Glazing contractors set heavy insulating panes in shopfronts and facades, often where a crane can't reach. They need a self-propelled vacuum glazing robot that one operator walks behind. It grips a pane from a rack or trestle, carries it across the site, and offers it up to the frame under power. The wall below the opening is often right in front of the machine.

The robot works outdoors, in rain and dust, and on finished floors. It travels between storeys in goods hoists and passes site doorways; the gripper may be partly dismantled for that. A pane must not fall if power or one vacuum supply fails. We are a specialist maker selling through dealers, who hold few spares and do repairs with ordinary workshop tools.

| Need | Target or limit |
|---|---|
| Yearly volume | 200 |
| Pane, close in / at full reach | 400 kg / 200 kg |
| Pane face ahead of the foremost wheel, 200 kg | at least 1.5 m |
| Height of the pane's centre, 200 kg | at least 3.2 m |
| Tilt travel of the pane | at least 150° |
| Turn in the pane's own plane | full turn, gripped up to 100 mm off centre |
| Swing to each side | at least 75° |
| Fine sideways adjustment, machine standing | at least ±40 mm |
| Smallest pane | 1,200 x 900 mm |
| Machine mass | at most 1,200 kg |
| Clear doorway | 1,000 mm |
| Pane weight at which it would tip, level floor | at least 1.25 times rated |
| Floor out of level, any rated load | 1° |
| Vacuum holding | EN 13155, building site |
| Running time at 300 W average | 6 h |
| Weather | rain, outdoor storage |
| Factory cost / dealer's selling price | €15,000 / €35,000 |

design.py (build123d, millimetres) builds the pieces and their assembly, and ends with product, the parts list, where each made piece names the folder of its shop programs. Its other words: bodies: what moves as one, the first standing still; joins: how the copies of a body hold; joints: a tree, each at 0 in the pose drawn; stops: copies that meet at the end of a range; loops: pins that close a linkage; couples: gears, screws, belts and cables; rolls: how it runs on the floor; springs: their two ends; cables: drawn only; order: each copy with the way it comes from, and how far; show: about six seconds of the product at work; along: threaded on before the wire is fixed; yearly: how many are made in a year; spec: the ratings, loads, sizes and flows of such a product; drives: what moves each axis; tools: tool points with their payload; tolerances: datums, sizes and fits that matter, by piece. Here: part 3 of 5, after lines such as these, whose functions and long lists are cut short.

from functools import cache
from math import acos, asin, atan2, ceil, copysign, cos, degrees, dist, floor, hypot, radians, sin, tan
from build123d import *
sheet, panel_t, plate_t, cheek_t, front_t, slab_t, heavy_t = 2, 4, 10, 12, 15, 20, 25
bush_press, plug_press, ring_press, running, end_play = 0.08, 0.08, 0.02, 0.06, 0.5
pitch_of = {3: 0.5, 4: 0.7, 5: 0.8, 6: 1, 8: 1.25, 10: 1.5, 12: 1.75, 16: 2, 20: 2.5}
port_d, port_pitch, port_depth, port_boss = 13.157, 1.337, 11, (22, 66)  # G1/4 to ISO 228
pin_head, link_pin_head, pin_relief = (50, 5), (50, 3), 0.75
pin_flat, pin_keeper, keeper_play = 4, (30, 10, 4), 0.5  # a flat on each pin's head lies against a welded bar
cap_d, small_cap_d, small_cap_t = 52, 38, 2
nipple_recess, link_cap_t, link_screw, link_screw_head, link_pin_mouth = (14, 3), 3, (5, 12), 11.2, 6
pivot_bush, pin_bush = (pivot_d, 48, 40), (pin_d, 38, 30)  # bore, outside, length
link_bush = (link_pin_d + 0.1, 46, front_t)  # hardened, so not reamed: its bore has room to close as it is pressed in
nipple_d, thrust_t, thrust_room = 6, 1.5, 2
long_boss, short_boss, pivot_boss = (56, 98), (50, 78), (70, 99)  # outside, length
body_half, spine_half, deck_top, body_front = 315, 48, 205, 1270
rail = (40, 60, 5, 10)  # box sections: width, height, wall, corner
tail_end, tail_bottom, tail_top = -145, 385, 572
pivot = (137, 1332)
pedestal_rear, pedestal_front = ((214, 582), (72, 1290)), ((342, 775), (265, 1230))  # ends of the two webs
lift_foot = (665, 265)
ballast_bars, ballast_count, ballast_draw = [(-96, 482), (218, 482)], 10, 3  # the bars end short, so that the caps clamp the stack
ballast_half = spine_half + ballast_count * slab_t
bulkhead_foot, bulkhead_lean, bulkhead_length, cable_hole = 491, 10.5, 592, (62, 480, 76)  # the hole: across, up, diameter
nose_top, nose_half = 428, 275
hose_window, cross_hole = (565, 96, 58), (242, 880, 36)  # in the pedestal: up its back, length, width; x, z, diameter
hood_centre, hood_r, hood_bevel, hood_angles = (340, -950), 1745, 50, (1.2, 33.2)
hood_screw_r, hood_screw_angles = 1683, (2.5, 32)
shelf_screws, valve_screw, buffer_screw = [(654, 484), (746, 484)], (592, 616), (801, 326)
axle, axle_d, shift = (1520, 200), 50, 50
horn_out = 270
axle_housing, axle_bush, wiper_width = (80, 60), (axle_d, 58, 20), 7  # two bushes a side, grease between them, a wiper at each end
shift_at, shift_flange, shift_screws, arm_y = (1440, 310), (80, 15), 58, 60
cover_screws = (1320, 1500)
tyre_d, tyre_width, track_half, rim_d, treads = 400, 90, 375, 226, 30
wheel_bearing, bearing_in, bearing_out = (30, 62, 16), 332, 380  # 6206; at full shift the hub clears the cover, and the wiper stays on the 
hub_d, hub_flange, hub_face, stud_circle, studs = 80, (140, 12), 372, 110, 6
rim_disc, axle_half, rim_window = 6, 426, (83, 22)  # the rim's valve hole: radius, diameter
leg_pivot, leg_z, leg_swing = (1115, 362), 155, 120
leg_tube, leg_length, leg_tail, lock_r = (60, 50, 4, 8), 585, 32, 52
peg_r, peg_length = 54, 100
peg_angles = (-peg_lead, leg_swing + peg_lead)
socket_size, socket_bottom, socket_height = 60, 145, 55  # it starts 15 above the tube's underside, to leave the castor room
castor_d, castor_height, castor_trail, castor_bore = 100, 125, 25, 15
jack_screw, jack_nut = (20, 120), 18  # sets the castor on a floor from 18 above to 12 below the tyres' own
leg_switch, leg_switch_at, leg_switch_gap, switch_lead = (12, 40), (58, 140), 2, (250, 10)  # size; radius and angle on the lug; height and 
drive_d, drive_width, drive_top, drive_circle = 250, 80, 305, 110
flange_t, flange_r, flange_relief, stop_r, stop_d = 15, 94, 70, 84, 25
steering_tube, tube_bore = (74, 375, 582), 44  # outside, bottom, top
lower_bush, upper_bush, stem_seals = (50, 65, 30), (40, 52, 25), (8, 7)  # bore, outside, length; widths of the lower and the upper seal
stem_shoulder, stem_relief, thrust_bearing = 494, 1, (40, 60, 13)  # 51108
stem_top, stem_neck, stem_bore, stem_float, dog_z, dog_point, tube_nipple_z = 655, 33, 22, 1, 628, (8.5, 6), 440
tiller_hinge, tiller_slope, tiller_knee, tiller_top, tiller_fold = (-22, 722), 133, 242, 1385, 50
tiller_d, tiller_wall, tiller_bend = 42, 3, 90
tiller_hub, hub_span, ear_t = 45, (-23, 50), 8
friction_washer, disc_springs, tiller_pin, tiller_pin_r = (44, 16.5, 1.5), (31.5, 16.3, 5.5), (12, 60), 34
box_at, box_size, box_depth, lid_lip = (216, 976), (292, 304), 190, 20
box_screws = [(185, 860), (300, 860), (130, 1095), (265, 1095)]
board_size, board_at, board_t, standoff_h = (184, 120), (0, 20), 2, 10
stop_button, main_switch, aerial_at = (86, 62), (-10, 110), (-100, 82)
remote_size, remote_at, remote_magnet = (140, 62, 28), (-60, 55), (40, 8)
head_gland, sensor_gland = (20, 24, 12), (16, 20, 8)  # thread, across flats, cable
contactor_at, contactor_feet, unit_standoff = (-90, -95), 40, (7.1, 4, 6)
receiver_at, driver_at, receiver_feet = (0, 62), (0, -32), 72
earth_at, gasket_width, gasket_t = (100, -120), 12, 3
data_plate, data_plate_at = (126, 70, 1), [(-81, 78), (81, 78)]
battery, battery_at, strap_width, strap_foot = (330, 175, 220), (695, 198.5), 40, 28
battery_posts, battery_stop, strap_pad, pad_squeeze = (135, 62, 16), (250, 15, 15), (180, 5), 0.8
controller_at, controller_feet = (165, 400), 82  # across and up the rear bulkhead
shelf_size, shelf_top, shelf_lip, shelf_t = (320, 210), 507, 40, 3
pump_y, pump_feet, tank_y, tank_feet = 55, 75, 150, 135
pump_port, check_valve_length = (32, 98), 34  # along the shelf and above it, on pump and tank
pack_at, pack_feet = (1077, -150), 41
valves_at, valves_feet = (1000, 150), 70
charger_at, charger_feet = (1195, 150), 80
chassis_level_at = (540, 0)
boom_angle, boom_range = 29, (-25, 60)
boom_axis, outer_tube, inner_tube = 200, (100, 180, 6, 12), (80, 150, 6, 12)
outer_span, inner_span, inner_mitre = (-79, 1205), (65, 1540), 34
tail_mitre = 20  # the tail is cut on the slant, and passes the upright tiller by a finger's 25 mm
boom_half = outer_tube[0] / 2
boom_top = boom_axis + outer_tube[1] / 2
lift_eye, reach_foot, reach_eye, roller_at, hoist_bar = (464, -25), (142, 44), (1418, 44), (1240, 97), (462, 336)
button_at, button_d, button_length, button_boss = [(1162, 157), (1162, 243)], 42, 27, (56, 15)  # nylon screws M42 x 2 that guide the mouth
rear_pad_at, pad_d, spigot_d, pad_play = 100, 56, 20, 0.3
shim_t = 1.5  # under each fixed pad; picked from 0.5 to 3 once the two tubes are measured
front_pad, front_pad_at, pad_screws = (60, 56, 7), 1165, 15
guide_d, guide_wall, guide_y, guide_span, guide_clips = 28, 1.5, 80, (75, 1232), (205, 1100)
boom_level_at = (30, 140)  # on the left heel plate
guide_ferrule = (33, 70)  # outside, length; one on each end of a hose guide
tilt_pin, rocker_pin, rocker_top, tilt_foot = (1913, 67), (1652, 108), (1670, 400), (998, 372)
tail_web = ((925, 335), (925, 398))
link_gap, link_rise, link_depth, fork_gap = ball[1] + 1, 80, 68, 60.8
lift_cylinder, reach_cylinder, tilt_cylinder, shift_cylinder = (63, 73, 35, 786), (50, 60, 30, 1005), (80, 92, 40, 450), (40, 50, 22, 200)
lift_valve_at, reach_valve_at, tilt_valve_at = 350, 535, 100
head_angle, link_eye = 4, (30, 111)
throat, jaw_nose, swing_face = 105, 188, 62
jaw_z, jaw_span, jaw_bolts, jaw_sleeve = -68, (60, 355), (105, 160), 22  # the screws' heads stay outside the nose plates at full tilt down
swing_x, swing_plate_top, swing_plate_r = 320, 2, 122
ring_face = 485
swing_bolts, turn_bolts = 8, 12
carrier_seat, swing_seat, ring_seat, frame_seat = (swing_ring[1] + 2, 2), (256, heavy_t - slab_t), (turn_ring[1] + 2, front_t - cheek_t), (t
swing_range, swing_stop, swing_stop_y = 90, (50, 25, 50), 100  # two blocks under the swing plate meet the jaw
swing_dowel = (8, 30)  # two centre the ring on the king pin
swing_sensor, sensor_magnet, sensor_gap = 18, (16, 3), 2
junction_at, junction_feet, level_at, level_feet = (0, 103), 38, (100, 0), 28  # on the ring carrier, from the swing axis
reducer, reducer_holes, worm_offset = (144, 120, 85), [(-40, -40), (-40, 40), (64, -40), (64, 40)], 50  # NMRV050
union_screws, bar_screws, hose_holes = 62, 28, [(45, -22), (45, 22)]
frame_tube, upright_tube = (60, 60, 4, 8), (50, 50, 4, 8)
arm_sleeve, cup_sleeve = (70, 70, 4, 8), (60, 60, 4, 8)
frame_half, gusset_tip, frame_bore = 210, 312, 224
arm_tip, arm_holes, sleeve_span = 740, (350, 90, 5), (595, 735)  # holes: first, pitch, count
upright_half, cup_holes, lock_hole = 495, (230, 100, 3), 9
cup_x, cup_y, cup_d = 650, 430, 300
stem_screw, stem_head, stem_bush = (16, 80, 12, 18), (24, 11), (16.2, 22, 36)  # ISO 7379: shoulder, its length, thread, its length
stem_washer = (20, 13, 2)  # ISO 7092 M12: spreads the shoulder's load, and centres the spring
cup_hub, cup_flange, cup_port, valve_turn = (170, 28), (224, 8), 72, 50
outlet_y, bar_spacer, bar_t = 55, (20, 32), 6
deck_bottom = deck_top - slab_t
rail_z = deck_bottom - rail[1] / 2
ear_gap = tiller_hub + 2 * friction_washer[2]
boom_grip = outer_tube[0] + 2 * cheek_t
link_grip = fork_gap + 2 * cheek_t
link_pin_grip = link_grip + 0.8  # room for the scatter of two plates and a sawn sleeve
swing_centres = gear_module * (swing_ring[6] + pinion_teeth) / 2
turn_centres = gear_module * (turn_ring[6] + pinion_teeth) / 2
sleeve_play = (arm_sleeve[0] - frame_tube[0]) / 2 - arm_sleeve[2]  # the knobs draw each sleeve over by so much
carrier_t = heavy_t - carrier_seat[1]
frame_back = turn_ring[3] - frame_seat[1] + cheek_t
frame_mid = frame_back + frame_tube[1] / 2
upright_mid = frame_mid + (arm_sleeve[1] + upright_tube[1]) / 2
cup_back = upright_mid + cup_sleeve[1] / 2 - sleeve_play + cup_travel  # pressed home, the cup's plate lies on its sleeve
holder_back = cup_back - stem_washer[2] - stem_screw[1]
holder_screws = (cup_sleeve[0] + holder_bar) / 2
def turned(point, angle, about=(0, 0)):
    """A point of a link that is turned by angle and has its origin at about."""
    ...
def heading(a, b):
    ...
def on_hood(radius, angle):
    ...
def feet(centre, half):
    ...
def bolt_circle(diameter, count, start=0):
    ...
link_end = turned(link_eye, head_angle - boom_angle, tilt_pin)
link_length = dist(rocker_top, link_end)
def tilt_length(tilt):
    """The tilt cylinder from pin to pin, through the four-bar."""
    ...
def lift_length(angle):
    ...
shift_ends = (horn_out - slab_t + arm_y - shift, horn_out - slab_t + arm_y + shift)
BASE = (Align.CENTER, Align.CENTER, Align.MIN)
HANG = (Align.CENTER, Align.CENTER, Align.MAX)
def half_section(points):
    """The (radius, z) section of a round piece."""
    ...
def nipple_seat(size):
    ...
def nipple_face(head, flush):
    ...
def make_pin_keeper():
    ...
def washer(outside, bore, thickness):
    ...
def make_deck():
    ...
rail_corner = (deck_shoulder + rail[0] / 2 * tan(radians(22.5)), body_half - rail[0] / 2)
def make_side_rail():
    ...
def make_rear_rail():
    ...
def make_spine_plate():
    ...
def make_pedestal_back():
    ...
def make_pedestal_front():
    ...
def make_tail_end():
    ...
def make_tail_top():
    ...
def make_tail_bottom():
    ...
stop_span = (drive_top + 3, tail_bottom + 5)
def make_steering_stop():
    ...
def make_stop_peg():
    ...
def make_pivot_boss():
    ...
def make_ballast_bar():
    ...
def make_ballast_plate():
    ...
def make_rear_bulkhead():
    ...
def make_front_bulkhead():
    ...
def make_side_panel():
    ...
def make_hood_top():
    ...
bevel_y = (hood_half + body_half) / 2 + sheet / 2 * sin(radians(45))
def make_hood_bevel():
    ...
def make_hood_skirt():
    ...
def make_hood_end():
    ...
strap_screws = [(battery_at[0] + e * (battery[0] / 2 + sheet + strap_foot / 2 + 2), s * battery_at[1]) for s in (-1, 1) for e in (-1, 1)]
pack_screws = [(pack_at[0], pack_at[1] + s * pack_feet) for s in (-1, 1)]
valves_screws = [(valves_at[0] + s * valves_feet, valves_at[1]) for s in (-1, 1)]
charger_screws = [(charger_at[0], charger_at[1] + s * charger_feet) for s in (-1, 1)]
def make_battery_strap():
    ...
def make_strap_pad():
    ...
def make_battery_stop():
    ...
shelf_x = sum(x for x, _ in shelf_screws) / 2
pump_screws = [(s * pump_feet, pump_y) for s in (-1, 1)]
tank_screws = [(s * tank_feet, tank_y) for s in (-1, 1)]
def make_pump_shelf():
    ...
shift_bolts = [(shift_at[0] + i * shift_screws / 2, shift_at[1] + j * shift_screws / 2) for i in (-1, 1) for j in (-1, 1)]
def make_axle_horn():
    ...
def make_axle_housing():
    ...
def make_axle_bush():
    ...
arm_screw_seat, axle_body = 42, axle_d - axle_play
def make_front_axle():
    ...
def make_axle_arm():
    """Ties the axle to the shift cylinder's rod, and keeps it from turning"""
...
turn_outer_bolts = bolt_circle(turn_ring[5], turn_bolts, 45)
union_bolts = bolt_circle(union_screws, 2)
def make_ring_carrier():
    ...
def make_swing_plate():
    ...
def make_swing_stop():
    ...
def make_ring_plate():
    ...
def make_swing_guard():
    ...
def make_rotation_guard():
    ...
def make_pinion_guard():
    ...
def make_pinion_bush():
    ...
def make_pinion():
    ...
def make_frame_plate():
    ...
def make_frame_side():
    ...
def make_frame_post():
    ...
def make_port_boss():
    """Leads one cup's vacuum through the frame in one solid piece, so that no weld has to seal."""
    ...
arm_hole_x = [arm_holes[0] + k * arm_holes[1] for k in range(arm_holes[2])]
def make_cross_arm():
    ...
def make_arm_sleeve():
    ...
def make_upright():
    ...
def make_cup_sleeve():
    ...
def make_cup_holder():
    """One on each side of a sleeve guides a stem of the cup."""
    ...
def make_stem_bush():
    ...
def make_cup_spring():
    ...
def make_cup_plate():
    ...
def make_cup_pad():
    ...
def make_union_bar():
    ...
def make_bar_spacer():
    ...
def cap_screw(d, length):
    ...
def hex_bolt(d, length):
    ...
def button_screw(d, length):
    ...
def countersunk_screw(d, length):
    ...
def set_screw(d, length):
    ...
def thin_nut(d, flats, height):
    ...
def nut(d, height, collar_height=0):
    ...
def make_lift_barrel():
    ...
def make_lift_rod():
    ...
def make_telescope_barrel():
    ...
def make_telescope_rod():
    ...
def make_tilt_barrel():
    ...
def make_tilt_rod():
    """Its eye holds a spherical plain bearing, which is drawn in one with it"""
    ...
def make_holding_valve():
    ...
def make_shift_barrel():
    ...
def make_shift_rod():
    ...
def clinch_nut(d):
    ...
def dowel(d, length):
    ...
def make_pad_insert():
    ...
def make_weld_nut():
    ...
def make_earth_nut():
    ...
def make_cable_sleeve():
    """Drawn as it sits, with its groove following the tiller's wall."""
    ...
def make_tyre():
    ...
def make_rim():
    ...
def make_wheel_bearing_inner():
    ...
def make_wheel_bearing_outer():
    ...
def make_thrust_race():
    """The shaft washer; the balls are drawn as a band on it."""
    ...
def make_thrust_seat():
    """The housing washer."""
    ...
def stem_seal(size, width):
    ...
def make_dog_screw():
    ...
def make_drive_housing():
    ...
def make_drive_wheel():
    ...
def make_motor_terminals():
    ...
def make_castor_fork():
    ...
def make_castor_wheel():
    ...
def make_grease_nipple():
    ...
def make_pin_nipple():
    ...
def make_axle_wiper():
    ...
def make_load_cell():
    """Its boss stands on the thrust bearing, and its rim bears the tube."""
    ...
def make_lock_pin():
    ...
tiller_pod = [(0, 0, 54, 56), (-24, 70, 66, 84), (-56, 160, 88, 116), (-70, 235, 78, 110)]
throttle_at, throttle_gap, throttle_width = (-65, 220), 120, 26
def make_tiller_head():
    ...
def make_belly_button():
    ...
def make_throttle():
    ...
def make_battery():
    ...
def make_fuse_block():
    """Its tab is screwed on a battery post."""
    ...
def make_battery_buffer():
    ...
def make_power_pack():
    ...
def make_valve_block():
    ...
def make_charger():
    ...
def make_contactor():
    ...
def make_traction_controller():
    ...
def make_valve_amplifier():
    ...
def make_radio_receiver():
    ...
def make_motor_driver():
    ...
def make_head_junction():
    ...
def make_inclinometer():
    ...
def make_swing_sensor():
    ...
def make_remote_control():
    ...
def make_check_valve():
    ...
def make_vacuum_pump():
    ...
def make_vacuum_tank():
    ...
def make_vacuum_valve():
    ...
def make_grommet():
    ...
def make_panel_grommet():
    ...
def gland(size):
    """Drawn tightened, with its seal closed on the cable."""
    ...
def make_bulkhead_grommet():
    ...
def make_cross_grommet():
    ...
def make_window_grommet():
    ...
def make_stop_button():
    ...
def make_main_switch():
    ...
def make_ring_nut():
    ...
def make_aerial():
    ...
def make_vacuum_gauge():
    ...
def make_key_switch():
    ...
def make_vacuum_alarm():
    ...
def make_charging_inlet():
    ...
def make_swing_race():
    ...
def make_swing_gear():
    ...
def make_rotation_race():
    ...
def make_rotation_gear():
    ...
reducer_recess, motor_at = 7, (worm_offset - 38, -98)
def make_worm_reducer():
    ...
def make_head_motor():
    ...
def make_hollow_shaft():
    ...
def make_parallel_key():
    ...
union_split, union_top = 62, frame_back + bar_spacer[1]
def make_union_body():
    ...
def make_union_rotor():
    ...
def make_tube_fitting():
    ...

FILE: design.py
@cache
def make_cup_valve():
    with BuildPart() as valve:
        Cylinder(port_d / 2, 9, align=HANG)
        Cylinder(9, 30, align=BASE)
        with Locations((0, 0, 21)):
            Cylinder(8, 40, rotation=(0, -90, 0), align=BASE)
            Cylinder(8.2 / 2, 40, rotation=(0, -90, 0), align=BASE, mode=Mode.SUBTRACT)
        Hole(8 / 2, 21)
    return valve.part


@cache
def make_star_knob():
    with BuildPart() as knob:
        with BuildSketch(Plane.XY.offset(34)):
            Circle(20)
            with PolarLocations(24, 6):
                Circle(7, mode=Mode.SUBTRACT)
        extrude(amount=14)
        revolve(half_section([(0, -6), (4.25, -6), (4.25, 0), (6, 0), (6, 20), (8, 20), (8, 34), (0, 34)]), Axis.Z)
    return knob.part


@cache
def make_shoulder_screw():
    (d, length, thread, reach), (head, height) = stem_screw, stem_head
    with BuildPart() as screw:
        revolve(half_section([(0, -length - reach), (thread / 2, -length - reach), (thread / 2, -length), (d / 2, -length), (d / 2, 0), (head / 2, 0), (head / 2, height), (0, height)]), Axis.Z)
        with BuildSketch(Plane.XY.offset(height)):
            RegularPolygon(4, 6, major_radius=False)
        extrude(amount=-6, mode=Mode.SUBTRACT)
    return screw.part


def tube_plug(size):
    width, _, wall, corner = size
    with BuildPart() as plug:
        with BuildSketch():
            RectangleRounded(width, width, corner)
        extrude(amount=5)
        with BuildSketch():
            RectangleRounded(width - 2 * wall + plug_press, width - 2 * wall + plug_press, corner - wall + plug_press / 2)
            RectangleRounded(width - 2 * wall - 4, width - 2 * wall - 4, corner - wall - 2, mode=Mode.SUBTRACT)
        extrude(amount=-14)
    return plug.part


@cache
def make_arm_plug():
    return tube_plug(frame_tube)


@cache
def make_upright_plug():
    return tube_plug(upright_tube)


# ---------------------------------------------------------------- Places
FLIP = Rot(180, 0, 0)


def across(point, y):
    """At (x, z) on the plane y, with the piece's z toward the right side (-y) and its y up."""
    return Pos(point[0], y, point[1]) * Rot(90, 0, 0)


def pair(outside, thickness, point=(0, 0)):
    """A right and a left side plate whose outer faces lie at -outside and outside."""
    return [across(point, thickness - outside), across(point, outside)]


def outward(point, y):
    """On the right and on the left side, with the piece's z pointing out."""
    return [across(point, -y), across(point, y) * Rot(0, 180, 0)]


def toward(a, b):
    """At a, with the piece's x toward b."""
    return Pos(a[0], 0, a[1]) * Rot(0, -heading(a, b), 0)


def lift(height):
    return Pos(0, 0, height)


BOOM = Pos(pivot[0], 0, pivot[1]) * Rot(0, -boom_angle, 0)
TUBE = BOOM * lift(boom_axis)
HEAD = BOOM * Pos(tilt_pin[0], 0, tilt_pin[1]) * Rot(0, boom_angle - head_angle, 0)
SWING = HEAD * Pos(swing_x, 0, swing_face) * Rot(0, 180, 0)
SWING_PLATE = HEAD * Pos(swing_x, 0, swing_plate_top)
RING = HEAD * Pos(ring_face, 0, 0) * Rot(0, 90, 0)
ROCKER = BOOM * toward(rocker_pin, rocker_top)
LINK = BOOM * toward(rocker_top, link_end)
TILLER = Pos(tiller_hinge[0], 0, tiller_hinge[1]) * Rot(0, -tiller_slope, 0)
TILLER_HEAD = Pos(turned((tiller_knee, 0), tiller_slope, tiller_hinge)[0], 0, tiller_top)
DRIVE = across((0, drive_d / 2), 0)
LIFT = toward(lift_foot, turned(lift_eye, boom_angle, pivot)) * FLIP
REACH = BOOM * toward(reach_foot, reach_eye) * Rot(90, 0, 0)
TILT = BOOM * toward(tilt_foot, rocker_top)
SHIFT = Pos(shift_at[0], slab_t - horn_out, shift_at[1]) * Rot(0, 0, 90)
BOXES = outward(box_at, spine_half)
WHEELS = outward(axle, 0)
LEGS = [Pos(leg_pivot[0], s * leg_pivot[1], 0) for s in (-1, 1)]
CASTORS = [leg * Pos(-leg_length - socket_size / 2, 0, socket_bottom + socket_height + jack_nut) for leg in LEGS]
SWITCHES = [leg * Pos(switch_spot[0], -s * switch_spot[1], leg_z + leg_tube[1] / 2 + leg_switch_gap) for s, leg in zip((-1, 1), LEGS)]
BOOM_LEVEL, CHASSIS_LEVEL = BOOM * outward(boom_level_at, boom_grip / 2)[1], Pos(*chassis_level_at, deck_top)
NOSE_END = TUBE * Pos(inner_span[1], 0, 0) * Rot(0, 90 - inner_mitre, 0) * Pos(-panel_t / 2 * tan(radians(inner_mitre)), 0, -panel_t)
SHELVES = [Pos(shelf_x, panel_t - body_half, shelf_top), Pos(shelf_x, body_half - panel_t, shelf_top) * Rot(0, 0, 180)]
BATTERIES = [Pos(battery_at[0], -battery_at[1], deck_top) * Rot(0, 0, 180), Pos(*battery_at, deck_top)]
REDUCERS = [SWING * Pos(swing_centres, 0, -carrier_t) * Rot(0, 180, 0), RING * Pos(turn_centres, 0, -cheek_t) * FLIP]
ARMS = [RING * Rot(0, 0, a) for a in (0, 180)]
CUPS = [arm * Pos(cup_x, s * cup_y, 0) for arm in ARMS for s in (-1, 1)]
CUP_VALVES = [cup * Pos(-cup_port, 0, cup_back) * Rot(0, 0, s * valve_turn) * FLIP for cup, s in zip(CUPS, (-1, 1, -1, 1))]

lug_bottom = deck_bottom - rail[1] - plate_t
leg_boss_z = lug_bottom + plate_t + 1
# Each pin's flat looks toward the body of its plate.
pivot_pin = across(pivot, boom_grip / 2) * Rot(0, 0, 90)
foot_pin = across(lift_foot, spine_half) * Rot(0, 0, 90)
boom_pins = [BOOM * across(p, boom_grip / 2) * Rot(0, 0, a) for p, a in ((lift_eye, 90), (reach_foot, 180), (roller_at, 90), (tilt_foot, 0), (rocker_pin, 90), (tilt_pin, 180))]
short_pins = [BOOM * across(reach_eye, boom_half), SWING_PLATE * FLIP, *[leg * lift(deck_top + plate_t) * FLIP for leg in LEGS]]
link_pins = [BOOM * across(p, link_grip / 2) * Rot(0, 0, heading(p, root)) for p, root in ((rocker_top, rocker_pin), (link_end, tilt_pin))]
pin_heads = [*[(place, pin_head) for place in (pivot_pin, *boom_pins, *short_pins, foot_pin)], *[(place, link_pin_head) for place in link_pins]]
pin_nipples = [*[place * lift(nipple_face(pin_head, False)) for place in (*boom_pins, foot_pin)], *[place * lift(nipple_face(link_pin_head, True)) for place in link_pins]]
cap_seats = [*[place * lift(boom_grip + end_play) for place in (pivot_pin, *boom_pins)], *[place * lift(outer_tube[0] + end_play) for place in short_pins],
             foot_pin * lift(2 * spine_half + end_play), *[place for p in ballast_bars for place in outward(p, ballast_half)]]
link_cap_seats = [place * lift(link_pin_grip + end_play) for place in link_pins]
small_cap_seats = [place * lift(reducer[2]) for place in REDUCERS]
long_bosses = [place * across((0, 0), long_boss[1] / 2) for place in (ROCKER, HEAD, BOOM * Pos(roller_at[0], 0, roller_at[1]))]
short_bosses = [*[leg * lift(leg_boss_z) for leg in LEGS], SWING_PLATE * lift(-slab_t - thrust_room - short_boss[1])]
pin_bushes = [place * lift(z) for places, length in ((long_bosses, long_boss[1]), (short_bosses, short_boss[1])) for place in places for z in (0, length - pin_bush[2])]
frame_posts = [arm * Pos(frame_half - frame_tube[0] / 2, 0, frame_mid) * Rot(0, 0, 90) for arm in ARMS]
port_bosses = [arm * Pos(frame_half - frame_tube[0] / 2, s * outlet_y, frame_mid) * Rot(0, 90, 0) for arm in ARMS for s in (-1, 1)]
stems = [cup * Pos(x, y, holder_back) for cup in CUPS for x, y in feet((0, 0), holder_screws)]
housing_out = horn_out + 2
housings = [place * Rot(0, 0, -90) for place in pair(housing_out, axle_housing[1], axle)]
rear_pads = [*[TUBE * place for place in outward((rear_pad_at, 0), inner_tube[0] / 2)], *[TUBE * Rot(a, 0, 0) * Pos(rear_pad_at, 0, inner_tube[1] / 2) for a in (0, 180)]]
CARRIER = HEAD * Pos(swing_x, 0, swing_face + carrier_t)
arm_sleeves = [RING * lift(frame_mid) * Rot(0, a, 0) for a in (0, 180)]
uprights = [arm * Pos(cup_x, 0, upright_mid) * Rot(0, 0, 90) for arm in ARMS]
frame_sides = [RING * Pos(0, s * (frame_half - frame_tube[0] / 2), frame_mid) for s in (-1, 1)]
knob_seats = [*[place * across((x, 0), -frame_tube[0] / 2) for place in arm_sleeves for x in arm_hole_x[-2:]], *[cup * lift(upright_mid - upright_tube[1] / 2) * FLIP for cup in CUPS]]
posts = [place * Pos(s * battery_posts[0], -battery_posts[1], battery[2] + battery_posts[2]) for place in BATTERIES for s in (-1, 1)]
bar_ends = turn_outer_bolts[turn_bolts // 4::turn_bolts // 2]
bulkhead = Plane((bulkhead_foot, spine_half, deck_top), x_dir=(0, 1, 0), z_dir=(cos(radians(bulkhead_lean)), 0, sin(radians(bulkhead_lean)))).location
unit_feet = [box * Pos(x, y, 0) for box, spots in zip(BOXES, (feet(contactor_at, contactor_feet), feet(receiver_at, receiver_feet) + feet(driver_at, receiver_feet))) for x, y in spots]
strap_pads = [Pos(-strap_pad[0] / 2, 0, battery[2] - pad_squeeze), *[Rot(0, 0, a) * Pos(pad_squeeze - battery[0] / 2, 0, 20) * Rot(0, -90, 0) for a in (0, 180)]]
HOOD = across(hood_centre, 0)
CONTROLLERS = [bulkhead * Pos(-spine_half + s * (spine_half + controller_at[0]), controller_at[1], panel_t) * Rot(0, 0, 90) for s in (-1, 1)]
CABLE_HOLES = [bulkhead * Pos(-spine_half + s * (spine_half + cable_hole[0]), cable_hole[1], 0) for s in (-1, 1)]

if __name__ == "__main__":
    assembly = Compound(children=[
        # Chassis weldment
        lift(deck_bottom) * make_deck(),  # Deck-1
        *[Pos(rail_corner[0], s * rail_corner[1], rail_z) * Rot(90 - 90 * s, 0, 0) * make_side_rail() for s in (-1, 1)],  # Side rail
        *[Pos(rail_corner[0], s * rail_corner[1], rail_z) * Rot(0, 0, 180 + 45 * s) * Rot(90 + 90 * s, 0, 0) * make_rear_rail() for s in (-1, 1)],  # Rear rail
        *[place * make_spine_plate() for place in pair(spine_half, plate_t)],  # Spine plate
        toward(*pedestal_rear) * FLIP * make_pedestal_back(),  # Pedestal back-1

        toward(*pedestal_front) * make_pedestal_front(),  # Pedestal front-1
        toward((tail_end, tail_top), (tail_end, tail_bottom)) * make_tail_end(),  # Tail end-1
        lift(tail_top) * make_tail_top(),  # Tail top-1
        lift(tail_bottom - plate_t) * make_tail_bottom(),  # Tail bottom-1
        Location() * make_steering_tube(),  # Steering tube-1
        across(pivot, pivot_boss[1] / 2) * make_pivot_boss(),  # Pivot boss-1
        *[across(p, 0) * make_ballast_bar() for p in ballast_bars],  # Ballast bar
        *[place * make_rear_bulkhead() for place in (bulkhead * Pos(-2 * spine_half, 0, panel_t) * Rot(0, 180, 0), bulkhead)],  # Rear bulkhead
        Plane.YZ.offset(body_front).location * make_front_bulkhead(),  # Front bulkhead-1
        *[place * make_side_panel() for place in pair(body_half, panel_t)],  # Side panel
        *[place * make_axle_horn() for place in pair(horn_out, slab_t)],  # Axle horn
        *[place * make_axle_housing() for place in housings],  # Axle housing
        *[leg * lift(z + plate_t * k) * Rot(180 * k, 0, 0) * make_leg_lug() for k, leg in enumerate(LEGS) for z in (lug_bottom, deck_top)],  # Leg lug
        *[leg * Pos(*turned((-peg_r, 0), -s * a), lug_bottom) * make_stop_peg() for s, leg in zip((-1, 1), LEGS) for a in peg_angles],  # Stop peg
        Pos(-stop_r, 0, stop_span[0]) * make_steering_stop(),  # Steering stop-1
        toward(*pedestal_rear) * FLIP * Pos(hose_window[0], 0, 0) * make_window_grommet(),  # Window grommet-1
        *[place * make_pivot_bush() for place in pair(pivot_boss[1] / 2, pivot_bush[2], pivot)],  # Pivot bush
        *[place * lift(z) * make_axle_bush() for place in housings for z in (wiper_width, axle_housing[1] - wiper_width - axle_bush[2])],  # Axle bush
        *[place * lift(z) * make_axle_wiper() for place in housings for z in (0, axle_housing[1] - wiper_width)],  # Axle wiper
        *[place * lift(k * slab_t * s) * make_ballast_plate() for s, place in zip((1, -1), pair(spine_half + slab_t, slab_t)) for k in range(ballast_count)],  # Ballast plate
        # Covers
        HOOD * make_hood_top(),  # Hood top-1
        HOOD * lift(bevel_y) * Rot(0, 0, 90 - hood_angles[1]) * make_hood_bevel(),  # Hood bevel-1
        HOOD * lift(-bevel_y) * Rot(0, 0, 90 - hood_angles[0]) * FLIP * make_hood_bevel(),  # Hood bevel-2
        *[place * make_hood_skirt() for place in pair(body_half + sheet, sheet, hood_centre)],  # Hood skirt
        HOOD * make_hood_end(),  # Hood end-1
        *[outward(on_hood(hood_screw_r, a), body_half + sheet)[k] * button_screw(6, 12) for k in (0, 1) for a in hood_screw_angles],  # Hood screw
        *[outward(on_hood(hood_screw_r, a), body_half - panel_t)[k] * FLIP * clinch_nut(6) for k in (0, 1) for a in hood_screw_angles],  # Hood nut
        Location() * make_axle_cover(),  # Axle cover-1
        *[Pos(x, s * (horn_out - slab_t / 2), nose_top + sheet) * button_screw(6, 10) for x in cover_screws for s in (-1, 1)],  # Cover screw
        # Front axle
        across(axle, 0) * make_front_axle(),  # Front axle-1
        across(axle, arm_y + heavy_t) * make_axle_arm(),  # Axle arm-1
        Pos(axle[0] + arm_screw_seat, arm_y + heavy_t / 2, axle[1]) * Rot(0, 90, 0) * cap_screw(10, 35),  # Arm screw-1
        SHIFT * make_shift_barrel(),  # Shift barrel-1
        SHIFT * Pos(sum(shift_ends) / 2, 0, 0) * make_shift_rod(),  # Shift rod-1
        outward(shift_at, arm_y + heavy_t)[1] * nut(16, 14.8, 4.8),  # Rod nut-1
        *[outward(p, slab_t + shift_flange[1] - horn_out)[1] * cap_screw(8, 30) for p in shift_bolts],  # Flange screw
        *[wheel * make_wheel_hub() for wheel in WHEELS],  # Wheel hub
        *[wheel * lift(z) * make_wheel_bearing_inner() for wheel in WHEELS for z in (bearing_in, bearing_out)],  # Wheel bearing inner
        *[wheel * lift(z) * make_wheel_bearing_outer() for wheel in WHEELS for z in (bearing_in, bearing_out)],  # Wheel bearing outer
        *[wheel * lift(bearing_in + wheel_bearing[2]) * make_bearing_spacer() for wheel in WHEELS],  # Bearing spacer
        *[wheel * lift(bearing_out + wheel_bearing[2]) * washer(37, 21, 3) for wheel in WHEELS],  # Axle washer
        *[wheel * lift(bearing_out + wheel_bearing[2] + 3) * nut(20, 18, 6) for wheel in WHEELS],  # Axle nut
        *[wheel * lift(track_half) * make_rim() for wheel in WHEELS],  # Rim
        *[wheel * lift(track_half) * make_tyre() for wheel in WHEELS],  # Tyre
        *[wheel * Pos(x, y, hub_face + rim_disc) * hex_bolt(10, 20) for wheel in WHEELS for x, y in bolt_circle(stud_circle, studs)],  # Wheel bolt
        # Stabilisers
        *[leg * lift(leg_z) * make_leg_tube() for leg in LEGS],  # Leg tube
        *[place * lift(-jack_nut - socket_height) * make_castor_socket() for place in CASTORS],  # Castor socket
        *[place * make_castor_fork() for place in CASTORS],  # Castor fork
        *[place * lift(castor_bore - 1 - jack_screw[1]) * FLIP * set_screw(*jack_screw) for place in CASTORS],  # Castor bolt
        *[place * lift(-jack_nut) * nut(jack_screw[0], jack_nut) for place in CASTORS],  # Castor nut
        *[place * across((-castor_trail, castor_height - castor_d / 2), 0) * make_castor_wheel() for place in CASTORS],  # Castor wheel
        *[leg * Pos(-lock_r, 0, deck_top + plate_t) * make_lock_pin() for leg in LEGS],  # Lock pin
        *[place * dowel(*leg_switch) for place in SWITCHES],  # Leg switch
        *[Pos(place.position.X, place.position.Y, deck_top + plate_t) * thin_nut(leg_switch[0], 17, 4) for place in SWITCHES],  # Switch nut
        *[place * make_panel_grommet() for place in outward(switch_hole, body_half)],  # Panel grommet
        # Steering and tiller
        Location() * make_steering_stem(),  # Steering stem-1
        lift(drive_top) * make_steering_flange(),  # Steering flange-1
        lift(bush_floors[0] - lower_bush[2]) * make_lower_steering_bush(),  # Lower steering bush-1
        lift(bush_floors[1]) * make_upper_steering_bush(),  # Upper steering bush-1
        lift(steering_tube[1]) * stem_seal(lower_bush, stem_seals[0]),  # Lower stem seal-1
        lift(steering_tube[2] - stem_seals[1]) * stem_seal(upper_bush, stem_seals[1]),  # Upper stem seal-1
        lift(stem_shoulder) * make_thrust_race(),  # Thrust race-1
        lift(stem_shoulder) * make_thrust_seat(),  # Thrust seat-1
        lift(cell_z) * make_load_cell(),  # Load cell-1
        DRIVE * make_drive_housing(),  # Drive motor-1
        DRIVE * make_drive_wheel(),  # Drive wheel-1
        DRIVE * make_motor_terminals(),  # Motor terminals-1
        *[Pos(x, y, drive_top + flange_t) * cap_screw(10, 30) for x, y in bolt_circle(drive_circle, 4, 45)],  # Drive screw
        Location() * make_tiller_boss(),  # Tiller boss-1
        *[place * make_dog_screw() for place in outward((0, dog_z), (stem_neck - running) / 2)],  # Dog screw
        *[place * make_tiller_ear() for place in pair(ear_gap / 2 + ear_t, ear_t)],  # Tiller ear
        TILLER * make_tiller_tube(),  # Tiller tube-1
        TILLER * make_tiller_hub(),  # Tiller hub-1
        TILLER * across((tiller_pin_r, 0), tiller_pin[1] / 2) * dowel(*tiller_pin),  # Tiller pin-1
        TILLER * Pos(tiller_outlet, 0, -tiller_d / 2) * FLIP * make_cable_sleeve(),  # Cable sleeve-1
        *[place * make_friction_washer() for place in outward(tiller_hinge, tiller_hub / 2)],  # Friction washer
        outward(tiller_hinge, ear_gap / 2 + ear_t)[0] * cap_screw(16, 90),  # Hinge bolt-1
        outward(tiller_hinge, ear_gap / 2 + ear_t)[1] * washer(*disc_springs),  # Disc springs-1
        outward(tiller_hinge, ear_gap / 2 + ear_t + disc_springs[2])[1] * nut(16, 14.8, 4.8),  # Hinge nut-1
        TILLER_HEAD * outward((0, -head_screw), tiller_pod[0][3] / 2)[0] * cap_screw(8, 70),  # Head bolt-1
        TILLER_HEAD * outward((0, -head_screw), tiller_pod[0][3] / 2)[1] * nut(8, 6.8, 2.4),  # Head nut-1
        TILLER_HEAD * make_tiller_head(),  # Tiller head-1
        TILLER_HEAD * make_belly_button(),  # Belly button-1
        *[TILLER_HEAD * place * make_throttle() for place in pair(throttle_gap / 2 + throttle_width, throttle_width, throttle_at)],  # Throttle
        # Under the hood
        *[place * make_battery() for place in BATTERIES],  # Battery
        *[Pos(battery_at[0] - battery_stop[0] / 2, s * (battery_at[1] - (battery[1] + battery_stop[1]) / 2), deck_top) * make_battery_stop() for s in (-1, 1)],  # Battery stop
        *[place * make_battery_strap() for place in BATTERIES],  # Battery strap
        *[place * pad * make_strap_pad() for place in BATTERIES for pad in strap_pads],  # Strap pad
        posts[2] * make_fuse_block(),  # Fuse block-1
        *[place * button_screw(8, 12) for place in (*posts[:2], posts[2] * lift(3), posts[3])],  # Terminal screw
        *[Pos(x, y, deck_top + sheet) * button_screw(8, 16) for x, y in strap_screws + charger_screws],  # Deck screw
        *[place * make_battery_buffer() for place in outward(buffer_screw, body_half - panel_t)],  # Battery buffer
        Pos(*pack_at, deck_top) * make_power_pack(),  # Power pack-1
        Pos(*valves_at, deck_top) * make_valve_block(),  # Valve block-1
        *[Pos(x, y, deck_bottom) * FLIP * hex_bolt(10, 35) for x, y in pack_screws + valves_screws],  # Deck bolt
        Pos(*charger_at, deck_top) * Rot(0, 0, 90) * make_charger(),  # Charger-1
        CONTROLLERS[0] * make_traction_controller(),  # Traction controller-1
        CONTROLLERS[1] * make_valve_amplifier(),  # Valve amplifier-1
        CHASSIS_LEVEL * make_inclinometer(),  # Chassis inclinometer-1
        *[place * Pos(x, y, 4) * button_screw(4, 8) for place in CONTROLLERS for x, y in feet((0, 0), controller_feet)],  # Controller screw
        *[place * FLIP * make_bulkhead_grommet() for place in CABLE_HOLES],  # Bulkhead grommet
        *[place * make_pump_shelf() for place in SHELVES],  # Pump shelf
        *[place * Pos(0, pump_y, 0) * make_vacuum_pump() for place in SHELVES],  # Vacuum pump
        *[place * Pos(0, tank_y, 0) * make_vacuum_tank() for place in SHELVES],  # Vacuum tank
        *[place * Pos(pump_port[0], tank_y, pump_port[1]) * make_check_valve() for place in SHELVES],  # Check valve
        *[place * Pos(x, y, 4) * button_screw(6, 12) for place in SHELVES for x, y in pump_screws + tank_screws],  # Shelf screw, thread lock
        *[place * Pos(x, y, -shelf_t) * FLIP * clinch_nut(6) for place in SHELVES for x, y in pump_screws + tank_screws],  # Shelf nut
        *[outward(p, body_half - panel_t - shelf_t)[k] * FLIP * clinch_nut(6) for k in (0, 1) for p in shelf_screws],  # Shelf nut
        *[place * make_vacuum_valve() for place in outward(valve_screw, body_half - panel_t)],  # Vacuum valve
        *[outward(p, body_half)[k] * button_screw(6, 12) for k in (0, 1) for p in (*shelf_screws, valve_screw, buffer_screw)],  # Panel screw
        # Control boxes
        BOXES[0] * make_right_box(),  # Right box-1
        BOXES[1] * make_left_box(),  # Left box-1
        *[outward(p, spine_half + sheet)[k] * button_screw(8, 12) for k in (0, 1) for p in box_screws],  # Box screw
        *[box * make_box_lid() for box in BOXES],  # Box lid
        *[box * lift(box_depth + sheet) * make_lid_gasket() for box in BOXES],  # Lid gasket
        *[box * place * lift(-sheet) * FLIP * clinch_nut(4) for box in BOXES for place in lid_screws],  # Lid nut
        BOXES[1] * Pos(*earth_at, 0) * dowel(5, 12),  # Earth stud-1
        BOXES[1] * Pos(*earth_at, sheet) * make_earth_nut(),  # Earth nut-1
        *[box * place * lift(lid_play + sheet) * button_screw(4, 8) for box in BOXES for place in lid_screws],  # Lid screw
        *[BOXES[0] * Pos(x, y, box_depth + 2 * sheet) * make_data_plate() for x, y in data_plate_at],  # Data plate
        *[box * place * make_grommet() for box in BOXES for place in grommet_seats],  # Grommet
        *[BOXES[0] * Pos(x, y, 0) * washer(4.2, 3, standoff_h) for x, y in standoffs],  # Standoff
        BOXES[0] * Pos(*board_at, standoff_h) * make_relay_board(),  # Relay board-1
        *[BOXES[0] * Pos(x, y, standoff_h + board_t) * button_screw(3, 6) for x, y in standoffs],  # Board screw
        *[place * washer(*unit_standoff) for place in unit_feet],  # Unit standoff
        BOXES[0] * Pos(*contactor_at, unit_standoff[2]) * make_contactor(),  # Main contactor-1
        BOXES[1] * Pos(*receiver_at, unit_standoff[2]) * make_radio_receiver(),  # Radio receiver-1
        BOXES[1] * Pos(*driver_at, unit_standoff[2]) * make_motor_driver(),  # Motor driver-1
        *[place * lift(unit_standoff[2] + 6) * button_screw(4, 10) for place in unit_feet],  # Unit screw
        *[place * make_cross_grommet() for place in outward(cross_hole[:2], spine_half + sheet)],  # Cross grommet
        BOXES[0] * on_wall("+y", *stop_button) * make_stop_button(),  # Stop button-1
        BOXES[0] * on_wall("-x", *main_switch) * lift(-sheet) * make_main_switch(),  # Main switch-1
        *[BOXES[0] * place * make_ring_nut() for place in (on_wall("+y", *stop_button) * lift(-sheet) * FLIP, on_wall("-x", *main_switch))],  # Ring nut
        BOXES[1] * left_fittings[0] * make_aerial(),  # Aerial-1
        *[BOXES[1] * place * make_vacuum_gauge() for place in left_fittings[1:3]],  # Vacuum gauge
        BOXES[1] * left_fittings[3] * make_key_switch(),  # Key switch-1
        BOXES[1] * left_fittings[4] * make_charging_inlet(),  # Charging inlet-1
        BOXES[1] * left_fittings[5] * make_vacuum_alarm(),  # Vacuum alarm-1
        BOXES[1] * on_wall("+x", *remote_at) * dowel(*remote_magnet),  # Remote magnet-1
        BOXES[1] * on_wall("+x", *remote_at) * lift(remote_magnet[1]) * make_remote_control(),  # Remote control-1
        BOXES[1] * gland_seats[0][0] * gland(head_gland),  # Head gland-1
        BOXES[1] * gland_seats[0][0] * lift(-sheet) * FLIP * thin_nut(*head_gland[:2], 5),  # Head gland nut-1
        BOXES[1] * gland_seats[1][0] * gland(sensor_gland),  # Sensor gland-1
        BOXES[1] * gland_seats[1][0] * lift(-sheet) * FLIP * thin_nut(*sensor_gland[:2], 5),  # Sensor gland nut-1
        *[BOXES[1] * place * lift(-sheet) * FLIP * nut(12, 6) for place in left_fittings],  # Panel nut
        # Outer boom
        TUBE * make_outer_boom(),  # Outer boom-1
        TUBE * Pos(outer_span[0], 0, 0) * Rot(0, tail_mitre - 90, 0) * make_boom_end(),  # Boom end-1
        *[BOOM * place * make_heel_plate() for place in pair(boom_grip / 2, cheek_t)],  # Heel plate
        BOOM_LEVEL * make_inclinometer(),  # Boom inclinometer-1
        *[BOOM * place * make_lift_lug() for place in pair(boom_grip / 2, cheek_t)],  # Lift lug
        BOOM * across(hoist_bar, 0) * make_hoist_bar(),  # Hoist bar-1
        *[BOOM * place * make_collar_plate() for place in pair(boom_grip / 2, cheek_t)],  # Collar plate
        BOOM * Pos(bridge_span[0], 0, boom_top) * make_collar_bridge(),  # Collar bridge-1
        *[TUBE * Pos(0, s * guide_y, 0) * make_hose_guide() for s in (-1, 1)],  # Hose guide
        *[TUBE * Rot(a, 0, 0) * Plane.YZ.offset(u).location * Pos(guide_y, 0, 0) * make_guide_clip() for a in (180, 0) for u in guide_clips],  # Guide clip
        *[TUBE * Pos(u, s * guide_y, 0) * Rot(0, 90, 0) * make_guide_ferrule() for u in (guide_span[0], guide_span[1] - guide_ferrule[1]) for s in (-1, 1)],  # Guide ferrule
        long_bosses[2] * make_boom_roller(),  # Boom roller-1
        *[BOOM * outward(p, boom_half)[k] * make_pad_boss() for k in (0, 1) for p in button_at],  # Pad boss
        *[BOOM * outward(p, inner_tube[0] / 2 + pad_play)[k] * make_adjusting_pad() for k in (0, 1) for p in button_at],  # Adjusting pad
        BOOM * Pos(front_pad_at, 0, boom_top - outer_tube[2]) * make_front_shim(),  # Front shim-1
        BOOM * Pos(front_pad_at, 0, boom_top - outer_tube[2] - shim_t) * make_front_pad(),  # Front pad-1
        *[BOOM * Pos(front_pad_at, s * pad_screws, boom_top) * button_screw(6, 12) for s in (-1, 1)],  # Pad screw
        *[BOOM * Pos(front_pad_at, s * pad_screws, boom_top - outer_tube[2] - shim_t) * make_pad_insert() for s in (-1, 1)],  # Pad insert
        LIFT * make_lift_barrel(),  # Lift barrel-1
        LIFT * Pos(lift_length(boom_angle), 0, 0) * make_lift_rod(),  # Lift rod-1
        LIFT * Pos(lift_valve_at, 0, lift_cylinder[1] / 2 + 2) * make_holding_valve(),  # Lift valve-1
        REACH * make_telescope_barrel(),  # Telescope barrel-1
        BOOM * Pos(reach_eye[0], 0, reach_eye[1]) * make_telescope_rod(),  # Telescope rod-1
        REACH * Pos(reach_valve_at, 0, reach_cylinder[1] / 2 + 2) * make_holding_valve(),  # Telescope valve-1
        # Inner boom and tilt linkage
        TUBE * make_inner_boom(),  # Inner boom-1
        NOSE_END * make_nose_end(),  # Nose end-1
        *[place * make_pad_shim() for place in rear_pads],  # Pad shim
        *[place * lift(shim_t) * make_side_pad() for place in rear_pads[:2]],  # Side pad
        *[place * lift(shim_t) * make_rear_pad() for place in rear_pads[2:]],  # Rear pad
        *[BOOM * place * make_nose_packer() for place in pair(boom_half, plate_t)],  # Nose packer
        *[BOOM * place * make_nose_plate() for place in pair(boom_grip / 2, cheek_t)],  # Nose plate
        BOOM * toward(*tail_web) * FLIP * make_nose_web(),  # Nose web-1
        *[ROCKER * place * make_rocker_plate() for place in pair(link_grip / 2, cheek_t)],  # Rocker plate
        *[LINK * place * make_arched_link() for place in pair(link_gap / 2 + front_t, front_t)],  # Arched link
        LINK * across((link_length / 2, link_rise), 0) * make_link_web(),  # Link web-1
        *[BOOM * place * make_link_bush() for p in (rocker_top, link_end) for place in pair(link_gap / 2 + front_t, link_bush[2], p)],  # Link bush
        TILT * make_tilt_barrel(),  # Tilt barrel-1
        TILT * Pos(tilt_length(0), 0, 0) * make_tilt_rod(),  # Tilt rod-1
        TILT * Pos(tilt_valve_at, 0, tilt_cylinder[1] / 2 + 2) * make_holding_valve(),  # Tilt valve-1
        # Pins, bosses and bushes
        pivot_pin * make_pivot_pin(),  # Pivot pin-1
        *[place * make_boom_pin() for place in boom_pins],  # Boom pin
        *[place * make_short_pin() for place in short_pins],  # Short pin
        foot_pin * make_foot_pin(),  # Foot pin-1
        *[place * make_link_pin() for place in link_pins],  # Link pin
        *[place * Pos(head[0] / 2 - pin_flat + keeper_play, 0, 0) * make_pin_keeper() for place, head in pin_heads],  # Pin keeper
        *[place * FLIP * make_pin_nipple() for place in pin_nipples],  # Pin nipple
        *[place * make_pin_cap() for place in cap_seats],  # Pin cap
        *[place * lift(panel_t) * button_screw(10, 20) for place in cap_seats],  # Cap screw
        *[place * make_link_cap() for place in link_cap_seats],  # Link cap
        *[place * lift(link_cap_t) * countersunk_screw(*link_screw) for place in link_cap_seats],  # Link cap screw
        *[place * make_small_cap() for place in small_cap_seats],  # Small cap
        *[place * lift(small_cap_t) * button_screw(6, 12) for place in small_cap_seats],  # Small cap screw
        *[place * make_long_boss() for place in long_bosses[:2]],  # Long boss
        *[place * make_short_boss() for place in short_bosses],  # Short boss
        *[place * make_pin_bush() for place in pin_bushes],  # Pin bush
        *[place * make_grease_nipple() for place in (across(pivot, pivot_boss[1] / 2) * nipple_seat(pivot_boss), *[place * nipple_seat(axle_housing) for place in housings], tube_nipple)],  # Grease nipple
        SWING_PLATE * lift(-slab_t - thrust_room) * make_thrust_washer(),  # Thrust washer-1
        # Swing and rotation
        *[HEAD * place * make_head_cheek() for place in pair(link_grip / 2, cheek_t)],  # Head cheek
        SWING * make_ring_carrier(),  # Ring carrier-1
        SWING * lift(carrier_seat[1]) * make_swing_guard(),  # Swing guard-1
        HEAD * lift(jaw_z) * make_head_jaw(),  # Head jaw-1
        *[HEAD * across((x, jaw_z), fork_gap / 2) * make_jaw_sleeve() for x in jaw_bolts],  # Jaw sleeve
        *[HEAD * outward((x, jaw_z), link_grip / 2)[k] * button_screw(12, 30) for k in (0, 1) for x in jaw_bolts],  # Jaw screw

        SWING * make_swing_race(),  # Swing race-1
        SWING * make_swing_gear(),  # Swing gear-1
        *[SWING * Pos(x, y, -carrier_t) * FLIP * hex_bolt(10, 40) for x, y in swing_inner_bolts],  # Swing bolt
        *[SWING_PLATE * Pos(x, y, -slab_t) * FLIP * hex_bolt(10, 40) for x, y in swing_outer_bolts],  # Swing bolt
        SWING_PLATE * make_swing_plate(),  # Swing plate-1
        *[SWING_PLATE * Pos(x, y, -slab_t) * dowel(*swing_dowel) for x, y in swing_dowels],  # Swing dowel
        *[SWING_PLATE * Pos(frame_tube[0] / 2, s * swing_stop_y, -slab_t) * FLIP * make_swing_stop() for s in (-1, 1)],  # Swing stop
        SWING_PLATE * lift(pin_head[1]) * dowel(*sensor_magnet),  # Sensor magnet-1
        CARRIER * make_swing_sensor(),  # Swing sensor-1
        CARRIER * Pos(*junction_at, 0) * make_head_junction(),  # Head junction-1
        CARRIER * Pos(*level_at, 0) * Rot(0, 0, 90) * make_inclinometer(),  # Head inclinometer-1
        *[CARRIER * Pos(x, y, 4) * button_screw(4, 10) for x, y in sensor_screws],  # Sensor screw
        *[place * Pos(x, y, 4) * button_screw(4, 10) for place in (BOOM_LEVEL, CHASSIS_LEVEL) for x, y in feet((0, 0), level_feet)],  # Sensor screw
        RING * make_ring_plate(),  # Ring plate-1
        RING * lift(ring_seat[1]) * make_rotation_guard(),  # Rotation guard-1
        RING * Pos(turn_centres, 0, ring_seat[1]) * make_pinion_guard(),  # Pinion guard-1
        *[place * lift(-end_play) * FLIP * make_pinion_bush() for place in REDUCERS],  # Pinion bush
        RING * make_rotation_race(),  # Rotation race-1
        RING * make_rotation_gear(),  # Rotation gear-1
        *[RING * Pos(x, y, -cheek_t) * FLIP * hex_bolt(10, 35) for x, y in turn_inner_bolts],  # Race bolt
        REDUCERS[0] * make_worm_reducer(),  # Swing reducer-1
        REDUCERS[0] * Pos(*motor_at, reducer[2] + 8) * make_head_motor(),  # Swing motor-1
        REDUCERS[0] * make_hollow_shaft(),  # Swing hollow shaft-1
        REDUCERS[1] * make_worm_reducer(),  # Rotation reducer-1
        REDUCERS[1] * Pos(*motor_at, reducer[2] + 8) * make_head_motor(),  # Rotation motor-1
        REDUCERS[1] * make_hollow_shaft(),  # Rotation hollow shaft-1
        *[place * Pos(x, y, reducer[2] - reducer_recess) * cap_screw(8, 90) for place in REDUCERS for x, y in reducer_holes],  # Reducer screw
        *[place * make_pinion() for place in REDUCERS],  # Pinion
        *[place * make_parallel_key() for place in REDUCERS],  # Parallel key
        RING * make_union_body(),  # Union body-1
        RING * make_union_rotor(),  # Union rotor-1
        *[RING * Pos(x, y, 4) * cap_screw(6, 16) for x, y in union_bolts],  # Union screw
        # Cup frame
        RING * lift(frame_back - cheek_t) * make_frame_plate(),  # Frame plate-1
        *[place * make_frame_side() for place in frame_sides],  # Frame side
        *[place * make_frame_post() for place in frame_posts],  # Frame post
        *[arm * lift(frame_mid) * make_cross_arm() for arm in ARMS],  # Cross arm
        *[RING * Pos(x, y, frame_back) * cap_screw(12, 30) for x, y in turn_outer_bolts if (x, y) not in bar_ends],  # Frame screw
        *[RING * Pos(x, y, frame_back) * make_bar_spacer() for x, y in bar_ends],  # Bar spacer
        RING * lift(union_top) * Rot(0, 0, -45) * make_union_bar(),  # Union bar-1
        *[RING * Pos(x, y, union_top + bar_t) * cap_screw(12, 70) for x, y in bar_ends],  # Bar screw
        *[RING * Pos(x, y, union_top + bar_t) * button_screw(4, 12) for x, y in bolt_circle(bar_screws, 4)],  # Rotor screw
        *[place * make_port_boss() for place in port_bosses],  # Port boss
        *[place * Rot(a, 0, 0) * lift(port_boss[1] / 2) * make_tube_fitting() for place in port_bosses for a in (0, 180)],  # Tube fitting
        *[place * Pos(0, -sleeve_play, 0) * make_arm_sleeve() for place in arm_sleeves],  # Arm sleeve
        *[place * make_upright() for place in uprights],  # Upright
        *[cup * lift(upright_mid - sleeve_play) * Rot(0, 0, 90) * make_cup_sleeve() for cup in CUPS],  # Cup sleeve
        *[place * make_cup_holder() for place in stems],  # Cup holder
        *[place * make_stem_bush() for place in stems],  # Stem bush
        *[place * lift(stem_bush[2]) * make_cup_spring() for place in stems],  # Cup spring
        *[place * lift(stem_screw[1]) * washer(*stem_washer) for place in stems],  # Stem washer
        *[place * FLIP * make_shoulder_screw() for place in stems],  # Shoulder screw
        *[cup * lift(cup_back) * make_cup_plate() for cup in CUPS],  # Cup plate
        *[cup * lift(cup_back) * make_cup_pad() for cup in CUPS],  # Suction cup
        *[place * make_cup_valve() for place in CUP_VALVES],  # Cup valve
        *[place * lift(arm_sleeve[2] + 2 * sleeve_play) * make_weld_nut() for place in knob_seats],  # Weld nut
        *[place * make_star_knob() for place in knob_seats],  # Star knob
        *[place * Rot(0, 0, a) * Pos(frame_half, 0, 0) * Rot(0, 90, 0) * make_arm_plug() for place in frame_sides for a in (0, 180)],  # Arm plug
        *[arm * Pos(arm_tip, 0, frame_mid) * Rot(0, 90, 0) * make_arm_plug() for arm in ARMS],  # Arm plug
        *[place * Rot(0, 0, a) * Pos(upright_half, 0, 0) * Rot(0, 90, 0) * make_upright_plug() for place in uprights for a in (0, 180)],  # Upright plug
    ])


# ---------------------------------------------------------------- The product
TURQUOISE, BLACK, ZINC = "#82d9d3 paint", "#1b1c1e paint", "zinc steel"
S235, S355, DC01, CRMO, BRONZE = "mild steel S235", "structural steel S355", "steel DC01", "alloy steel 42CrMo4", "phosphor bronze"


def made(material, finish, *names):
    return {name: {"folder": name.lower().replace(" ", "_"), "material": material, "finish": finish} for name in names}


def bought(what, finish, grams, material="steel", **more):
    return {"bought": what, "finish": finish, "grams": grams, "material": material, **more}


def thread(male, d, start, end, pitch=None):
    return {"male": male, "d": d, "pitch": pitch or pitch_of[d], "from": list(start), "to": list(end)}


def holes(d, spots, start, end):
    return [thread(False, d, (x, y, start), (x, y, end)) for x, y in spots]


def of(name, *numbers):
    return [f"{name}-{n}" for n in numbers]


def run(name, last, first=1):
    return of(name, *range(first, last + 1))


def at(frame, x=0, y=0, z=0):
    return [round(v, 3) for v in (frame * Pos(x, y, z)).position]


def way(frame, x=0, y=0, z=0):
    return [round(v, 6) for v in ((frame * Pos(x, y, z)).position - frame.position).normalized()]


def on_boom(point, y=0):
    return at(BOOM, point[0], y, point[1])


def joined(how, first, *others):
    return [[first, other, how] for other in others]


def paired(how, firsts, seconds):
    return [[a, b, how] for a, b in zip(firsts, seconds)]


def put(copies, source=None, travel=None):
    step = {"put": copies if isinstance(copies, list) else [copies]}
    return step | ({"from": source, "travel": travel} if source else {})


def group(name, *steps):
    return {"group": name, "steps": list(steps)}


def sides(right, left, travel):
    return [put(right, RIGHT, travel), put(left, LEFT, travel)]


def pinned(name, cap, source=(0, 1, 0), kind=("Pin cap", "Cap screw")):
    """A pin from one side, then its cap and screw from the other."""
    other = [-v for v in source]
    return [put(name, list(source), 140), put(f"{kind[0]}-{cap}", other, 15), put(f"{kind[1]}-{cap}", other, 30)]


def hinge(name, on, moves, point, axis, **more):
    return {"name": name, "type": "hinge", "on": on, "moves": moves, "at": list(point), "axis": list(axis), **more}


def slide(name, on, moves, point, axis, travel, **more):
    return {"name": name, "type": "slide", "on": on, "moves": moves, "at": list(point), "axis": list(axis), "range": [round(v, 2) for v in travel], **more}


UP, DOWN, LEFT, RIGHT, FRONT, REAR = [0, 0, 1], [0, 0, -1], [0, 1, 0], [0, -1, 0], [1, 0, 0], [-1, 0, 0]
OUT, IN, ABOVE, BELOW = way(BOOM, x=1), way(BOOM, x=-1), way(BOOM, z=1), way(BOOM, z=-1)
AHEAD, BEHIND, OVER, UNDER = way(HEAD, x=1), way(HEAD, x=-1), way(HEAD, z=1), way(HEAD, z=-1)

LIFT_UNIT = "hydraulic cylinder 63/35 x 630, 16 MPa, with counterbalance valve"
REACH_UNIT = "hydraulic cylinder 50/30 x 750, 16 MPa, with pilot check valve"
TILT_UNIT = "hydraulic cylinder 80/40 x 323, 16 MPa, with double holding valve and spherical eye GE40ES"  # the eye has a grease nipple of its own
SHIFT_UNIT = "hydraulic cylinder 40/22 x 100, 16 MPa, rear flange"
DRIVE_UNIT = "drive wheel unit 250 x 80 with geared motor 24 V 1200 W, 100 N m at the wheel, spring brake, speed encoder"
SWING_DRIVE = "geared motor 24 V 150 W, self-locking double worm of size NMRV050, 4 rpm, 140 N m, with suppression capacitors"
TURN_DRIVE = "geared motor 24 V 150 W, self-locking double worm of size NMRV050, 8 rpm, 80 N m, with suppression capacitors"
TILLER_UNIT = "tiller head 24 V with spring-centred thumb throttles, belly button and horn"
WHEEL_UNIT = "solid rubber tyre 400 x 90 on split rim"
CASTOR_UNIT = "swivel castor 100, polyurethane, M20 threaded bore"
SWING_UNIT = "four-point ball slewing bearing 161, outside gear m3 z86, two dowel holes, lip seals"
TURN_UNIT = "four-point ball slewing bearing 209, outside gear m3 z110, lip seals"
UNION_UNIT = "rotary union, two vacuum passages with two outlets each, 8 mm push-in ports"
LEVEL_UNIT = "two-axis inclinometer, 360 degrees, CAN bus, IP67"
LINK_CAP = ("Link cap", "Link cap screw")
stud_thread = [thread(True, 12, (0, 0, 0), (0, 0, -14))]

pieces = {
    **made(S355, TURQUOISE, "Deck", "Side rail", "Rear rail", "Spine plate", "Pedestal back", "Pedestal front", "Tail end", "Tail top", "Tail bottom", "Steering tube", "Pivot boss",
           "Ballast bar", "Front bulkhead", "Axle horn", "Axle housing", "Leg lug", "Stop peg", "Steering stop", "Leg tube", "Castor socket", "Short boss", "Long boss", "Axle arm", "Outer boom", "Heel plate",
           "Lift lug", "Hoist bar", "Collar plate", "Collar bridge", "Guide clip", "Rocker plate", "Link web", "Head cheek", "Ring carrier", "Head jaw", "Jaw sleeve", "Swing plate",
           "Ring plate", "Frame plate", "Frame side", "Frame post", "Port boss", "Cross arm", "Arm sleeve", "Upright", "Cup sleeve", "Cup holder", "Union bar", "Pad boss", "Swing stop", "Pin keeper"),
    **made(CRMO, TURQUOISE, "Arched link"),
    **made(CRMO, BLACK, "Steering stem"),
    **made(S235, TURQUOISE, "Rear bulkhead", "Side panel", "Battery stop", "Boom end", "Hose guide", "Swing guard", "Rotation guard", "Pinion guard"),
    **made(S355, BLACK, "Steering flange", "Tiller boss", "Tiller ear", "Tiller hub", "Inner boom", "Nose packer", "Nose plate", "Nose web", "Nose end"),
    **made(S235, BLACK, "Ballast plate", "Tiller tube", "Pump shelf", "Hood bevel"),
    **made(DC01, BLACK, "Hood top", "Hood skirt", "Hood end", "Axle cover", "Battery strap", "Right box", "Left box", "Box lid"),
    **made(CRMO, ZINC, "Pivot pin", "Boom pin", "Short pin", "Foot pin", "Link pin"),
    **made(CRMO, "chrome", "Front axle"),
    **made("steel C45", ZINC, "Wheel hub", "Boom roller"),
    **made(CRMO, "blackened steel", "Pinion"),
    **made("bearing steel 100Cr6", "blackened steel", "Link bush"),
    **made(S235, ZINC, "Pin cap", "Small cap", "Link cap", "Bearing spacer", "Bar spacer", "Guide ferrule"),
    **made(BRONZE, "bronze", "Pivot bush", "Pin bush", "Axle bush", "Pinion bush", "Stem bush", "Lower steering bush", "Upper steering bush", "Thrust washer", "Friction washer"),
    **made("PA6", "black plastic", "Side pad", "Rear pad", "Front pad", "Adjusting pad"),
    **made(DC01, ZINC, "Pad shim", "Front shim"),
    **made("rubber EPDM", "black rubber", "Strap pad"),
    **made("foam", "black rubber", "Lid gasket"),
    **made("aluminium 6061-T6", "aluminium", "Cup plate"),
    **made("aluminium 5052-H32", "#d5dce6 paint", "Data plate"),
    **made("silicone", "#e4e6e8 plastic", "Suction cup"),
    **made("stainless steel 304", "stainless steel", "Cup spring"),
    **made("FR4", "green plastic", "Relay board"),
